# Hair-cutting scissors, 5.5 inch, right-handed

**Who and why**
- For salon hairdressers who cut all day.
- They want light, quiet shears that cut to the tip, with a tension they can correct themselves between clients.

**In use**
- Thumb and ring finger work the shears; the little finger must not hang loose.
- Wet hair, oil and daily disinfectant. A coloured finish must stand up to this.
- Opened to at least 90° for cleaning.

**Targets**
- Trade size 5.5 inch: 140 mm, within 5 mm, from the tips to the back of the finger ring.
- Cutting edge: at least 45 mm.
- Mass: at most 60 g.
- Fits a ring finger up to 17 mm thick and a thumb up to 18 mm.
- Closing without hair: at most 1 N at the thumb.
- Let go at a right angle, the thumb blade sinks part of the way and stays there.
- Tension set by fingers alone, in steps that can be felt. Cutting must not shift it.
- Shut, the tips overlap by 0.5 to 2 mm. No clash of metal on closing.
- Cuts damp tissue cleanly from heel to tip.
- No lasting bend from a thumb's full force, 100 N, with something hard caught anywhere between the edges.

**Fits with**
- Only the hand. No outside part or size standard applies.

**Making**
- 10,000 a year.
- The maker is a cutlery and shears shop.
- Its blade grinders take wheels 100 mm across.
- Skilled fitters are few: they can lap, hone and set the tension of a pair, but not bend blades to fit.

The designer's answer:

## What the hand and a jammed blade ask for

Normal cutting loads the steel lightly. The hard case is 100 N at the thumb with something solid caught at the heel. With the thumb 66 mm behind the pivot and the heel 6 mm ahead, the object sees 100 × 66 / 6 = 1,100 N, and the pivot about 1,200 N. That sizes the pivot and the shanks.

The light targets pull the other way. A blade that must sink under its own weight allows only a few newtons of clamp when open, yet the edges must still press together when shut.

## Where the 140 mm goes

The pivot sits 57 mm behind the tips, which gives a 51 mm edge. The finger ring's centre is 71 mm behind the pivot and the thumb ring's 66 mm. Level rings would put both at 71 mm and raise the lever ratio from 1.16 to 1.25, but the thumb would have to reach further back all day. I take the offset rings.

The openings narrow to 21.8 × 18.8 mm for the finger and 23.4 × 19.8 mm for the thumb, and flare toward both faces. A fixed rest behind the finger ring carries the little finger, and a hump on the shank lies between the first two fingers. The finger half lies on the palm side of a right hand, whose squeeze then presses the edges together.

Both handles are 5.6 mm thick, thinner only at the finger rest, and centred on the plane where the blades meet, so thumb and finger push in the plane of the cut. Each blade and pivot land lies on one side of that plane. The land is 2.8 mm thick, and a hollow ramp leads from it into the handle.

## One forged piece for each half

Each half is stainless steel 420, hardened to about 55 HRC: it takes an edge and stands most disinfectants if rinsed and dried. Milling the finger half from plate would start with 154 × 28 × 5.6 mm, or 187 g, for a piece of about 25 g. Casting gives the shape, but a pore may open on the ground edge. At 10,000 a year, forging dies are justified.

The dies part on the shear plane, with 7° of draft and rounded sides. The working faces are then milled, and the holes drilled or broached while the steel is soft. After hardening, the thumb half's bore and both halves' blade faces are ground.

The thumb shank is slimmest about 35 mm behind the pivot, with a section modulus near 9 mm³. The stress there is 100 N × 30 mm / 9 mm³, about 330 MPa, and much the same at the foot of the ramp. The blade is worked harder. An object at the tip sees 6,600 N mm / 57 mm = 116 N, and 10 mm behind it 116 N × 10 mm / 1.2 mm³ gives nearly 1,000 MPa.

## Making two edges meet at one point

Flat blades would touch over their whole faces, and nothing would press the edges together at the tip. So each inner face is bowed by 0.25 mm, most tightly toward the thin tip. The edges then cross at one point that travels from heel to tip. Bending this set into each pair is bench work the fitters have no time for, so it is ground in.

The 100 mm wheel also hollows the face, about 0.15 mm deep near the heel. This leaves a track less than 1 mm wide along the edge. Behind the pivot the halves bear on a narrow half-moon that ends at a radius of 11.5 mm; beyond it each face is relieved by 0.3 mm. The convex outer face rolls into an edge of 42° midway and nearly 50° at the tip.

## A tension that cutting cannot turn

A rivet can't be adjusted. A small shielded ball race, 3 × 6 × 2.5 mm, would leave 0.3 mm of a 2.8 mm land and could not carry 1,200 N. A screw simply threaded into one half can be turned a little by each stroke.

I use a screw with three zones. A 3.97 mm journal carries the thumb half. A square, 3.17 mm across flats, sits in the finger half and stops the screw turning. An M3 × 0.35 thread takes a thumb nut. The journal bears over about 1.7 mm, so the mean pressure there is 1,200 / (4 × 1.7), about 175 MPa. The square bears on a flat 2.4 mm wide and 2 mm long, at 250 MPa. The screw is 420 at 50 HRC. A PTFE washer under the head cuts the drag there.

With a solid stack under the nut, a hundredth of a millimetre of wear could lose the whole clamp of the open blades. An arched leaf spring of 0.4 mm hardened 420 strip gives about 90 N/mm, so the same wear loses 0.9 N. Its tail hooks into a hole in the finger half. Two pips on the leaf sit in two of the nut's twelve dimples. One click moves the nut 0.35 / 12 = 0.029 mm and adds up to 2.6 N.

The clamp is an estimated 16 N shut and 5 N wide open, because closing the bowed blades spreads the halves at the pivot. With a friction of 0.12 on steel, closing takes ((2.4 N × 57 mm + 13.6 N × 10 mm) × 0.12 + 4 N mm) / 66 mm, about 0.6 N.

## Stopping quietly, with the tips just past each other

A metal stop would clash. A TPU bumper on the thumb ring meets the finger ring 70 mm behind the pivot. One millimetre of its height shifts the tips by 57 / 70 = 0.8 mm, so a 2 mm cushion holds the overlap without fine tolerances, and a fitter can trim it.

There is no separate stop for opening. At about 153° each blade's back meets the other handle.

## The small pieces and the colour

The screw is turned from bar, hardened, and ground on journal and square. The nut is turned from free-cutting 303 and knurled. The leaf comes from a progressive die, and the bumper from a mould that parts along its stem. The washer, 4.2 × 7 × 0.25 mm, is bought.

The colour is a titanium PVD film on the halves, leaf and nut, put on below 200 °C so that the steel keeps its temper. The edge is honed after coating. A fine engraved line crosses the finger half behind the pivot.

## Putting a pair together

1. Press the bumper into the thumb half with cyanoacrylate gel.
2. Put the washer on the screw, then the thumb half over the journal.
3. Lay the finger half over the square.
4. Lay on the leaf, with its tail in the hole.
5. Run on the nut until it clicks, set the tension, and cut damp tissue.

## Check against the brief

- **Trade size:** met, about 140 mm; 154 mm with the rest.
- **Edge:** met, 51 mm, of which about 49 mm is clear of the rounded plunge at the heel.
- **Mass:** met, 50 g.
- **Finger and thumb:** met, 18.8 and 19.8 mm at the narrowest.
- **Opening:** met, about 153°.
- **Closing force:** about 0.6 N by the sum above; to be tested.
- **Sinking blade:** to be tested. At 90° the thumb half's weight gives about 6.7 N mm against 5.2 N mm of friction. One click tighter, at 7.6 N open, friction is about 7.9 N mm and the blade stays up, so the leaf must be softer, and the set deeper to keep the clamp when shut, if the user is to tighten and keep the sink.
- **Tension by hand:** to be tested, both the feel and the hold over months. A click takes an estimated 70 N mm, or 15 N at the nut's rim. The screw and leaf are both keyed, so cutting puts at most the washer's drag, about 4 N mm, on the nut.
- **Tip overlap:** met at rest, 1.2 mm. How far a hard squeeze on the bumper adds to it is to be tested.
- **Quiet closing:** rubber meets steel; to be tested.
- **Damp tissue:** to be tested on each pair.
- **100 N:** to be tested. The shanks see only about 330 MPa, but with the tip jammed the thin end of the blade sees nearly 1,000 MPa, before any twist, against a yield of roughly 1,500 MPa at 55 HRC. A jam at the heel also tilts the screw, which raises the pressures at the pivot above the means given. Twist and peak pressures must be worked out before release, and the blade or screw enlarged if they pass yield.
- **Finish against disinfectant:** to be tested.

The trade-offs are mine, but not yet settled. The clamp is light so that the blade can sink, and thick hair may push the blades apart. The user then has only about four more clicks, to about 23 N, before the leaf is nearly flat. If trial cuts show that this isn't enough, the set must be deepened, which adds clamp only as the blades close. The leaf is highly stressed during a click at that setting, about 850 MPa and more at the rim of its hole. The nut is soft, so its dimples will wear first. The halves are hard throughout, so a handle can't be bent to suit a hand. Opened fully, metal meets metal and may mark the film; a soft opening stop would prevent that, but isn't in the model yet.

design.py (build123d, millimetres) builds the pieces and their assembly, and ends with product, the parts list, where each made piece names the folder of its shop programs. Its other words: bodies: what moves as one, the first standing still; joins: how the copies of a body hold; joints: a tree, each at 0 in the pose drawn; holds_by: the pair that keeps a setting, or hand, or load; flexible: thin and springy; stops: copies that meet at the end of a range; order: each copy with the way it comes from, and how far; show: about six seconds of the product at work; comes_out: pulls right out; bends: pressed aside as the other moves; yearly: how many are made in a year; spec: the ratings, loads, sizes and flows of such a product.

FILE: design.py
"""Hair-cutting shears, 5.5 inch: two forged halves on a keyed screw, tensioned by a click nut on a leaf spring."""
from functools import cache
from itertools import accumulate
from math import acos, cos, degrees, dist, radians, sin, sqrt, tan

from build123d import *


# Halves. Each is drawn outer face up: pivot at the origin, shear plane on z = 0, cutting edge toward +y.
THICK = 2.8  # of the pivot land; the handles are twice this
DRAFT = 7  # for the forging dies
TIP_X, HEEL_X, PLUNGE_R = -57, -6, 2
EDGE_TIP_Y, EDGE_HEEL_Y, EDGE_R = 0.6, 4.3, 750
EDGE_ANGLE, EDGE_ROUND = 50, 2.5  # the lip that rolls into the cutting edge, which the set thins to 42 degrees midway
FACE_ANGLE, FACE_R, FACE_ARC = 20, 70, 9  # the convex face behind the lip
HOLLOW_R, HOLLOW_Y, HOLLOW_TO = 50, -0.4, 8  # cut by the rim of a 100 mm wheel
RIDE_LINE = 0.7  # the track that the hollow leaves along the edge, narrowed midway by the set
# The set: the inner face is bowed, most tightly where the blade is thin. The edges cross under about 3 N from heel
# to tip, and the shut blades stand 0.27 apart midway.
SET, SET_FROM, SET_AT = 0.25, -58, -30
RIDE_FROM, RIDE_R, RELIEF = 10, 11.5, 0.3  # the halves bear on this half-moon, and clear each other behind it
RAMP_X, RAMP_SKEW, RAMP_R = 25.7, 35, 4
SEAM_X, SEAM_Y, SEAM_LEAN, LINE_DEPTH = 12, -5, 10, 0.12  # a fine line over the face and down the back, engraved in a one-piece half
REST_FROM, REST_TO, REST_TIP = 82, 98, 1.6  # the finger rest thins to twice REST_TIP
FULL_OPEN = 153.5  # each blade's back meets the other handle

# The rounded side, from the parting to the face: share of the height, share of the roll.
LEVELS = [(0, 0), (0.35, 0.04), (0.65, 0.17), (0.86, 0.4), (0.96, 0.68), (1, 1)]
# Outlines as rows: x, y, and how far the side rolls in toward the face.
BLADE = [(12, -5, 0.3), (3, -5, 0.3), (-6, -4.8, 0.3), (-20, -4.3, 0.3), (-35, -3.4, 0.3), (-48, -2.2, 0.2),
         (-53, -1.7, 0.2), (-55.7, -1.4, 0.2), (-56.7, -1, 0.1), (-57.1, -0.2, 0.1), (-56.7, 0.6, 0.1), (-55.7, 1, 0.2),
         (-53, 1.4, 0.2), (-48, 1.9, 0.2), (-35, 3, 0.3), (-20, 4, 0.3), (-6, 4.6, 0.3), (3, 4.9, 0.3), (12, 5, 0.3)]
CROTCH = [(24.5, 0.4, 0.9), (21, -1.8, 0.7), (18, -3.8, 0.5), (15, -4.8, 0.4)]
FINGER_HANDLE = (
    (17, 5.6, 0.5), (25, 7.2, 0.8), (32, 8.1, 0.9), (36.5, 9.3, 0.9), (40, 10, 0.9), (46, 9.2, 0.9), (52, 10.2, 0.9),  # humped shank
    (56, 13.5, 0.9), (57.8, 19, 0.8), (59, 20.9, 0.6), (61, 21.8, 0.6), (68, 22.8, 0.6), (74.6, 21.7, 0.6), (81, 17.8, 0.6),  # ring
    (86.5, 15.9, 0.8), (91, 17.3, 0.9), (94, 20.5, 0.6), (95.5, 21.9, 0.3), (96.9, 20.9, 0.3), (96.4, 18.7, 0.6),  # finger rest
    (91.4, 12.8, 0.9), (87.3, 10.5, 0.8), (84.5, 8.2, 0.7),
    (82.6, 5.3, 0.6), (78.5, 0.9, 0.5), (72.5, -1.3, 0.5), (66, -0.5, 0.6),  # ring, bumper side
    (57, 2.6, 0.8), (46, 4.2, 0.8), (36, 3.8, 0.8), (30, 2.6, 0.8))  # shank
THUMB_HANDLE = (
    (17, 5.4, 0.5), (26, 7.1, 1.2), (32.5, 8.9, 1.5), (38.5, 11.1, 1.5), (45, 14, 1.6),  # shank
    (48.4, 17.4, 1.3), (50.4, 21, 0.9), (55, 27.1, 0.7), (61, 30.2, 0.6), (67.4, 30.4, 0.6),  # ring
    (72.5, 28, 0.6), (76, 22.5, 0.6), (76.1, 15.8, 0.7), (74.2, 9.1, 0.7),
    (73.8, 6.9, 0.6), (74, 4.7, 0.4), (73.2, 3.6, 0.4), (70, 3, 0.3), (66.6, 2.8, 0.4), (64.7, 4.3, 0.5),  # bumper boss
    (62, 4.9, 0.6), (56.7, 5.8, 0.7), (52.3, 7.6, 1.1), (46, 8.4, 1.6), (36, 5.8, 1.4), (29, 2.9, 1.3))  # shank
# Ring openings: centre, half axes, slant, flare of the mouth, and how far the mouth lies back.
FINGER_RING = ((69.9, 10.5), (10.9, 9.4), -20, 0.6, 0.4)
THUMB_RING = ((63.2, 17.8), (11.7, 9.9), 36, 0.5, 0)

# Pivot
BORE_D, JOURNAL_PLAY, JOURNAL_L = 4, 0.03, 2  # the journal ends 0.2 short of the shear plane
KEY_AF, KEY_PLAY, KEY_L = 3.2, 0.03, 2.4  # the ground square that locates the finger half and keys the screw
HEAD_D, HEAD_H, HEAD_ROUND = 7, 0.6, 0.3
WASHER_BORE, WASHER_T = 4.2, 0.25  # PTFE, which drags on the head less than the thread holds
RECESS_D, RECESS_DEPTH = 7.3, HEAD_H + WASHER_T  # the head lies flush
THREAD_D, PITCH = 3, 0.35  # ISO metric fine M3 x 0.35
RUN_OUT = 1  # plain shank between square and thread
SCREW_L, SCREW_DOME = 9.3, 0.4

# Leaf spring: a beam on its nose and tail, 90 N/mm at the pips. It clamps 16 N with the blades shut, and 5 N wide open.
LEAF_T, LEAF_BEND_R, LEAF_HOLE_D = 0.4, 0.75, 3.2
LEAF_ARCH = 0.45
SHOULDER_ANGLE = degrees(acos(1 - LEAF_ARCH / LEAF_BEND_R))  # the tail's shoulders end so far round its coined bend
NOSE_X, NOSE_BEND_X, NOSE_ANGLE = -5.4, -3, 11
PRELOAD = 0.3  # the leaf is drawn free, so far into the land; the shut blades give 0.08 of it, the thread's play 0.03
PEG_X, PEG_HOLE_D = 13.2, 2.4
PEG_W, PEG_L = 1.8, 1.5
LEAF_SIDE = [(NOSE_X, 1.5), (-4, 3.1), (-2, 4), (1.5, 4.4), (6, 4.2), (10, 3.3), (12, 2.4), (PEG_X, 1.5)]
PIP_AT, PIP_ANGLE, PIP_D, PIP_H = 3, 90, 0.6, 0.3  # one each side of the screw, so the nut bears squarely

# Thumb nut
NUT_D, NUT_H, NUT_RIM_H, NUT_CHAMFER = 9.2, 3.6, 2.9, 0.2
NUT_MOUTH_D, DOME_R, LINE_ANGLE = 3.8, 6, 15
NUT_LEAD_IN = 0.1
KNURLS, KNURL_DEPTH = 48, 0.15  # straight knurl, DIN 82 RAA 0.6
CLICKS, DIMPLE_DEPTH, DIMPLE_FLANK = 12, 0.3, 30  # a click is 0.03 mm of thread, and takes 70 N mm
DIMPLE_START = PIP_ANGLE - LINE_ANGLE
NUT_LIFT = PIP_H + PIP_D / 2 * tan(radians(DIMPLE_FLANK)) - DIMPLE_DEPTH  # the nut rides on the pips, clear of the leaf

# Bumper
BUMPER_AT, BUMPER_LEAN = (70, 3.2), 5
BUMPER_D, BUMPER_TOP_D, BUMPER_H, BUMPER_ROUND = 4.2, 3.2, 2, 0.8
BARBS, BARB_D, BARB_ROOT_D, BARB_L = 3, 2.2, 1.8, 1.6  # they grip the hole, and carry the glue between them
STEM_D, STEM_L, STEM_SLANT = 2.05, 6.9, 33  # the stem fills its hole, and ends flush with the inside of the ring
SEAT_D, STEM_HOLE_D, STEM_HOLE_DEPTH, STEM_LEAD_IN_D = 10, 2, 9, 2.5

REACH = 100  # a cut this long runs clear of the piece
STANDING, HANGING = (Align.CENTER, Align.CENTER, Align.MIN), (Align.CENTER, Align.CENTER, Align.MAX)
EDGE = RadiusArc((TIP_X, EDGE_TIP_Y), (HEEL_X, EDGE_HEEL_Y), EDGE_R).edge()
BOW = Bezier((SET_FROM, 0), (SET_AT, 2 * SET), (RIDE_FROM, 0)).edge()
DOME = RadiusArc((NUT_MOUTH_D / 2, NUT_H), (NUT_D / 2, NUT_RIM_H), DOME_R).edge()
RAMP = Pos(RAMP_X, 0) * Rot(0, 0, RAMP_SKEW)
SEAT = Plane(BUMPER_AT, x_dir=(0, 0, 1), z_dir=Vector(0, -1).rotate(Axis.Z, BUMPER_LEAN))


def outline(rows, z, share):
    """A half's outline at height z: drafted, and rolled in toward the face."""
    points = [row[:2] for row in rows]
    run = [0, *accumulate(map(dist, points, points[1:] + points[:1]))]
    widest = Edge.make_spline(points, periodic=True, parameters=run)
    inward = [widest.tangent_at(Vector(point)).rotate(Axis.Z, -90) for point in points]
    moved = [Vector(x, y, z) + way * (z * tan(radians(DRAFT)) + roll * share) for (x, y, roll), way in zip(rows, inward)]
    return Face(Wire(Edge.make_spline(moved, periodic=True, parameters=run)))


@cache
def make_body(handle, ring):
    """Blade, shank and ring, all at the handle's thickness."""
    (x, y), (long, short), slant, flare, back = ring
    with BuildPart() as body:
        loft([outline([*BLADE, *handle, *CROTCH], THICK * up, share) for up, share in LEVELS])
        for up, share in LEVELS:
            grow = THICK * up * tan(radians(DRAFT)) + flare * share
            with BuildSketch(Plane.XY.offset(THICK * up)), Locations((x + back * share, y)):
                Ellipse(long + grow, short + grow, rotation=slant)
        loft(mode=Mode.SUBTRACT)
        with BuildSketch(Plane.XZ):  # taper of the finger rest
            with BuildLine():
                taper = TangentArc((REST_FROM, THICK), (REST_TO, REST_TIP), tangent=(1, 0))
                Polyline(taper @ 1, (REST_TO, 2 * THICK), taper @ 0)
            make_face()
        extrude(amount=REACH, both=True, mode=Mode.SUBTRACT)
        mirror(about=Plane.XY)
    return body.part


def face_profile():
    """Across the blade's convex outer face: x runs from the edge toward the back, y is the height."""
    with BuildLine() as profile:
        lip = JernArc((0, 0), Vector(1, 0).rotate(Axis.Z, EDGE_ANGLE), EDGE_ROUND, FACE_ANGLE - EDGE_ANGLE)
        JernArc(lip @ 1, lip % 1, FACE_R, -FACE_ARC)
        Line(-(lip % 0) * PLUNGE_R, (0, 0))
    return profile.wire()


@cache
def outer_relief():
    """All that lies over the blade's outer face, along the edge from the plunge to past the tip."""
    low, high = sorted((face_profile() @ 0, face_profile() @ 1), key=lambda point: point.X)
    with BuildPart() as relief:
        with BuildSketch(Plane(EDGE.arc_center + (0, EDGE_R), x_dir=(0, -1, 0), z_dir=(-1, 0, 0))):
            with BuildLine():
                add(face_profile())
                Polyline(high, (high.X, 3 * THICK), (low.X - THICK, 3 * THICK), low + (-THICK, THICK), low)
            make_face()
        revolve(axis=Axis(EDGE.arc_center, (0, 0, 1)), revolution_arc=degrees(REACH / EDGE_R))
        split(bisect_by=Plane.YZ.offset(HEEL_X), keep=Keep.BOTTOM)
        plunge = relief.faces().sort_by(Axis.X)[-1].edges().filter_by(lambda edge: edge.center().Z < THICK)
        fillet(plunge.sort_by(Axis.Y)[:3], PLUNGE_R)
    return relief.part


def inner_relief(z):
    """All that lies under height z, from the tip to the ramp that leads into the handle."""
    with BuildPart() as relief:
        with BuildSketch(Plane(RAMP * Plane.XZ.location)) as side, Locations((RAMP_R, z)):
            Rectangle(REACH, 2 * RAMP_R, align=(Align.MAX, Align.MAX))
            fillet(side.vertices().group_by(Axis.X)[-1].sort_by(Axis.Y)[-1], RAMP_R)
        extrude(amount=REACH, both=True)
    return relief.part


def beside_edge(x, inward):
    """The y at x of the arc that runs so far inside the cutting edge."""
    return EDGE.arc_center.Y + sqrt((EDGE_R - inward) ** 2 - (x - EDGE.arc_center.X) ** 2)


def hollow_bottom():
    """Along the blade: as deep under the bow as leaves the ride line, then running out before the ride."""
    along = [point for point in (BOW @ (k / 12) for k in range(12)) if point.X < HEEL_X]
    return Spline([*(point + (0, (beside_edge(point.X, RIDE_LINE) - HOLLOW_Y) ** 2 / (2 * HOLLOW_R)) for point in along), (HOLLOW_TO, 0)])


def make_half(handle, ring):
    hollow = Pos(0, HOLLOW_R) * hollow_bottom()
    with BuildPart() as half:
        add(make_body(handle, ring))
        with BuildPart(mode=Mode.SUBTRACT):  # inner face, and the relief behind the ride
            add(inner_relief(RELIEF))
            with BuildSketch():
                Circle(RIDE_R)
                Rectangle(REACH, REACH, align=(Align.MAX, Align.CENTER))
            extrude(amount=THICK, mode=Mode.SUBTRACT)
        add(outer_relief(), mode=Mode.SUBTRACT)
        with BuildSketch(Plane.XZ):  # the set
            with BuildLine():
                add(BOW)
                Polyline(BOW @ 1, (RIDE_FROM, -THICK), BOW @ 0)
            make_face()
        extrude(amount=REACH, both=True, mode=Mode.SUBTRACT)
        hub = Plane((0, HOLLOW_Y, -HOLLOW_R))
        with BuildSketch(hub):  # the hollow
            with BuildLine():
                add(hollow)
                Polyline(hollow @ 1, (HOLLOW_TO, 0), (SET_FROM, 0), hollow @ 0)
            make_face()
        revolve(axis=Axis(hub.origin, hub.x_dir), revolution_arc=180, mode=Mode.SUBTRACT)
    return half.part


def make_finger_half():
    with BuildPart() as half:
        add(make_half(FINGER_HANDLE, FINGER_RING))
        with BuildSketch():
            Rectangle(KEY_AF, KEY_AF)
            with Locations((PEG_X, 0)):
                Circle(PEG_HOLE_D / 2)
        extrude(amount=THICK, mode=Mode.SUBTRACT)
        for plane in (Plane.XZ.shift_origin((SEAM_X, 0, THICK)), Plane((SEAM_X, SEAM_Y, 0)).rotated((-SEAM_LEAN, 0, 0))):
            with BuildSketch(plane):  # the seam, over the face and down the back
                RegularPolygon(LINE_DEPTH, 4)
            extrude(amount=abs(SEAM_Y), both=True, mode=Mode.SUBTRACT)
    return half.part


def make_thumb_half():
    with BuildPart() as half:
        add(make_half(THUMB_HANDLE, THUMB_RING))
        with Locations((0, 0, THICK)):
            CounterBoreHole(BORE_D / 2, RECESS_D / 2, RECESS_DEPTH)
        with Locations(SEAT):  # the bumper's spot-faced seat, and the hole through into the ring
            CounterBoreHole(STEM_HOLE_D / 2, SEAT_D / 2, 0, STEM_HOLE_DEPTH)
            Cone(0, STEM_LEAD_IN_D / 2, STEM_LEAD_IN_D / 2, align=HANGING, mode=Mode.SUBTRACT)
    return half.part


def make_pivot_screw():
    """From the head's bearing face: journal, square, thread."""
    journal, key_top = (BORE_D - JOURNAL_PLAY) / 2, JOURNAL_L + KEY_L
    with BuildPart() as screw:
        Cylinder(HEAD_D / 2, HEAD_H, align=HANGING)
        fillet(screw.edges().sort_by(Axis.Z)[0], HEAD_ROUND)
        Cylinder(journal, JOURNAL_L, align=STANDING)
        with BuildSketch():
            Circle(journal)
            Rectangle(KEY_AF - KEY_PLAY, KEY_AF - KEY_PLAY, mode=Mode.INTERSECT)
        extrude(amount=key_top)
        with BuildSketch(Plane.XZ):
            with BuildLine():
                side = Polyline((0, SCREW_L), (0, key_top), (THREAD_D / 2, key_top), (THREAD_D / 2, SCREW_L - SCREW_DOME))
                TangentArc(side @ 0, side @ 1, tangent=(1, 0))
            make_face()
        revolve()
    return screw.part


def make_bearing_washer():
    with BuildPart() as washer:
        Cylinder(HEAD_D / 2, WASHER_T, align=STANDING)
        Hole(WASHER_BORE / 2)
    return washer.part


def make_leaf_spring():
    """Its flat underside on z = 0: the nose and the tail's shoulders stand on the land."""
    nose = (NOSE_BEND_X - LEAF_ARCH / tan(radians(NOSE_ANGLE)), -LEAF_ARCH)
    tail_x, peg_z = PEG_X - LEAF_T, -LEAF_BEND_R - PEG_L
    shoulders = Pos(tail_x - LEAF_BEND_R, 0, -LEAF_BEND_R) * Rot(0, SHOULDER_ANGLE, 0)
    with BuildPart() as leaf:
        with BuildSketch(Plane.XZ):
            with BuildLine():
                under = FilletPolyline(nose, (NOSE_BEND_X, 0), (tail_x, 0), (tail_x, peg_z), radius=LEAF_BEND_R)
                offset(under, LEAF_T, side=Side.LEFT)
            make_face()
        extrude(amount=REACH, both=True)
        with BuildSketch():  # the shield
            with BuildLine():
                Spline(LEAF_SIDE)
                mirror(about=Plane.XZ)
                for x, y in (LEAF_SIDE[0], LEAF_SIDE[-1]):
                    Line((x, y), (x, -y))
            make_face()
            Circle(LEAF_HOLE_D / 2, mode=Mode.SUBTRACT)
        extrude(amount=REACH, both=True, mode=Mode.INTERSECT)
        with Locations(shoulders), GridLocations(0, PEG_W + THICK, 1, 2):  # the peg, between two shoulders
            Box(THICK, THICK, THICK, align=(Align.MIN, Align.CENTER, Align.CENTER), mode=Mode.SUBTRACT)
        for z, mode in ((LEAF_T, Mode.ADD), (0, Mode.SUBTRACT)):  # two embossed pips
            with Locations((0, 0, z)), PolarLocations(PIP_AT, 2, PIP_ANGLE):
                Cone(PIP_D / 2 + PIP_H, PIP_D / 2, PIP_H, align=STANDING, mode=mode)
    return leaf.part


def make_thumb_nut():
    bore, rim, sink = THREAD_D / 2, NUT_D / 2, (NUT_MOUTH_D - THREAD_D) / 2
    crown = Plane.XZ.from_local_coords(DOME.arc_center)
    with BuildPart() as nut:
        with BuildSketch(Plane.XZ):
            with BuildLine():
                add(DOME)
                Polyline(DOME @ 1, (rim, NUT_CHAMFER), (rim - NUT_CHAMFER, 0), (bore + NUT_LEAD_IN, 0),
                         (bore, NUT_LEAD_IN), (bore, NUT_H - sink), DOME @ 0)
            make_face()
        revolve()
        with BuildSketch(), PolarLocations(rim, KNURLS):  # straight knurl
            RegularPolygon(KNURL_DEPTH, 4)
        extrude(amount=NUT_H, mode=Mode.SUBTRACT)
        with PolarLocations(PIP_AT, CLICKS, DIMPLE_START):  # dimples for the pips
            Cone(DIMPLE_DEPTH / tan(radians(DIMPLE_FLANK)), 0, DIMPLE_DEPTH, align=STANDING, mode=Mode.SUBTRACT)
        with BuildSketch(Plane.YZ.offset(crown.X)), Locations((0, crown.Z + DOME_R)):  # the line across the dome
            RegularPolygon(LINE_DEPTH, 4)
        line = revolve(axis=Axis(crown, (0, 1, 0)), revolution_arc=45, mode=Mode.SUBTRACT)
        mirror(line, about=Plane.YZ, mode=Mode.SUBTRACT)
    return nut.part


def make_bumper():
    """From the shoulder that sits on the boss: the cushion above, the barbed stem below."""
    with BuildPart() as bumper:
        Cone(BUMPER_D / 2, BUMPER_TOP_D / 2, BUMPER_H, align=STANDING)
        fillet(bumper.edges().sort_by(Axis.Z)[-1], BUMPER_ROUND)
        with Locations([(0, 0, -k * BARB_L) for k in range(BARBS)]):
            Cone(BARB_ROOT_D / 2, BARB_D / 2, BARB_L, align=HANGING)
        with Locations((0, 0, -BARBS * BARB_L)):
            Cylinder(STEM_D / 2, STEM_L, align=HANGING)
        split(bisect_by=Plane.XY.offset(-STEM_L).rotated((STEM_SLANT, 0, 0)))
    return bumper.part


SHEAR = Pos(0, 0, THICK)  # the shears lie on the thumb half's outer face
FLIPPED = SHEAR * Rot(180, 0, 0)
LEAF_Z = 2 * THICK + LEAF_ARCH - PRELOAD
NUT_Z = LEAF_Z + LEAF_T + NUT_LIFT

if __name__ == "__main__":
    assembly = Compound(children=[
        SHEAR * make_finger_half(),  # Finger half-1
        FLIPPED * make_thumb_half(),  # Thumb half-1
        Pos(0, 0, HEAD_H) * make_pivot_screw(),  # Pivot screw-1
        Pos(0, 0, HEAD_H) * make_bearing_washer(),  # Bearing washer-1
        Pos(0, 0, LEAF_Z) * make_leaf_spring(),  # Leaf spring-1
        Pos(0, 0, NUT_Z) * Rot(0, 0, LINE_ANGLE) * make_thumb_nut(),  # Thumb nut-1
        FLIPPED * SEAT.location * make_bumper(),  # Bumper-1
    ])

UP = [0, 0, 1]
product = {
    "name": "Hair-cutting shears",
    "yearly": 10000,
    "pieces": {
        "Finger half": {"folder": "finger_half", "material": "stainless steel 420", "finish": "#7fb24a titanium PVD"},
        "Thumb half": {"folder": "thumb_half", "material": "stainless steel 420", "finish": "#6f3fb5 titanium PVD"},
        "Pivot screw": {"folder": "pivot_screw", "material": "stainless steel 420", "finish": "stainless steel",
                        "threads": [{"male": True, "d": THREAD_D, "pitch": PITCH,
                                     "from": [0, 0, JOURNAL_L + KEY_L + RUN_OUT], "to": [0, 0, SCREW_L - SCREW_DOME]}]},
        "Bearing washer": {"bought": f"ptfe washer {WASHER_BORE} x {HEAD_D} x {WASHER_T}", "material": "PTFE", "finish": "white plastic", "grams": 0.013},
        "Leaf spring": {"folder": "leaf_spring", "material": "stainless steel 420", "finish": "#9fd870 titanium PVD", "flexible": True},
        "Thumb nut": {"folder": "thumb_nut", "material": "stainless steel 303", "finish": "#2fb4d4 titanium PVD",
                      "threads": [{"male": False, "d": THREAD_D, "pitch": PITCH, "from": [0, 0, 0], "to": [0, 0, NUT_H]}]},
        "Bumper": {"folder": "bumper", "material": "TPU", "finish": "black rubber"},
    },
    # The washer lies loose in its recess, and may turn with either half
    "bodies": {"finger": ["Finger half-1", "Pivot screw-1", "Bearing washer-1", "Leaf spring-1"],
               "thumb": ["Thumb half-1", "Bumper-1"],
               "nut": ["Thumb nut-1"]},
    "joins": [["Bumper-1", "Thumb half-1", "press"], ["Bumper-1", "Thumb half-1", "glue"]],  # cyanoacrylate gel
    "joints": [
        {"name": "open", "type": "hinge", "on": "finger", "moves": "thumb", "at": [0, 0, THICK], "axis": [0, 0, -1],
         "range": [0, FULL_OPEN], "holds_by": ["Thumb half-1", "Finger half-1"]},
        # From the last click before the leaf lies flat, until the nut is off.
        {"name": "tension", "type": "screw", "on": "finger", "moves": "nut", "at": [0, 0, NUT_Z], "axis": UP, "pitch": PITCH,
         "range": [-120, round(360 * NUT_H / PITCH)], "comes_out": True, "holds_by": ["Leaf spring-1", "Thumb nut-1"]},
    ],
    "stops": [{"joint": "open", "at": 0, "between": ["Bumper-1", "Finger half-1"]},
              {"joint": "open", "at": FULL_OPEN, "between": ["Thumb half-1", "Finger half-1"]}],
    "bends": [["Leaf spring-1", "Thumb nut-1"]],
    "order": [
        {"put": ["Pivot screw-1"]},
        {"put": ["Bearing washer-1"], "from": UP, "travel": 12},
        {"group": "thumb half", "steps": [
            {"put": ["Thumb half-1"]},
            {"put": ["Bumper-1"], "from": [sin(radians(BUMPER_LEAN)), cos(radians(BUMPER_LEAN)), 0], "travel": 10}]},
        {"put": ["@thumb half"], "from": UP, "travel": 12},
        {"put": ["Finger half-1"], "from": UP, "travel": 12},
        {"put": ["Leaf spring-1"], "from": UP, "travel": 8},
        {"put": ["Thumb nut-1"], "from": UP, "travel": 6},
    ],

    "show": [{"move": {"tension": -60}, "seconds": 0.8},
             {"move": {"open": 90}, "seconds": 1.4}, {"move": {"open": 0}, "seconds": 1.2},
             {"move": {"open": 40}, "seconds": 0.7}, {"move": {"open": 0}, "seconds": 0.6},
             {"move": {"open": 40}, "seconds": 0.7}, {"move": {"open": 0}, "seconds": 0.6}],
    "spec": {"size": [154, 53, None], "grams": 50, "loads": [{"joint": "open", "newtons": 100}]},  # a thumb's full force
}
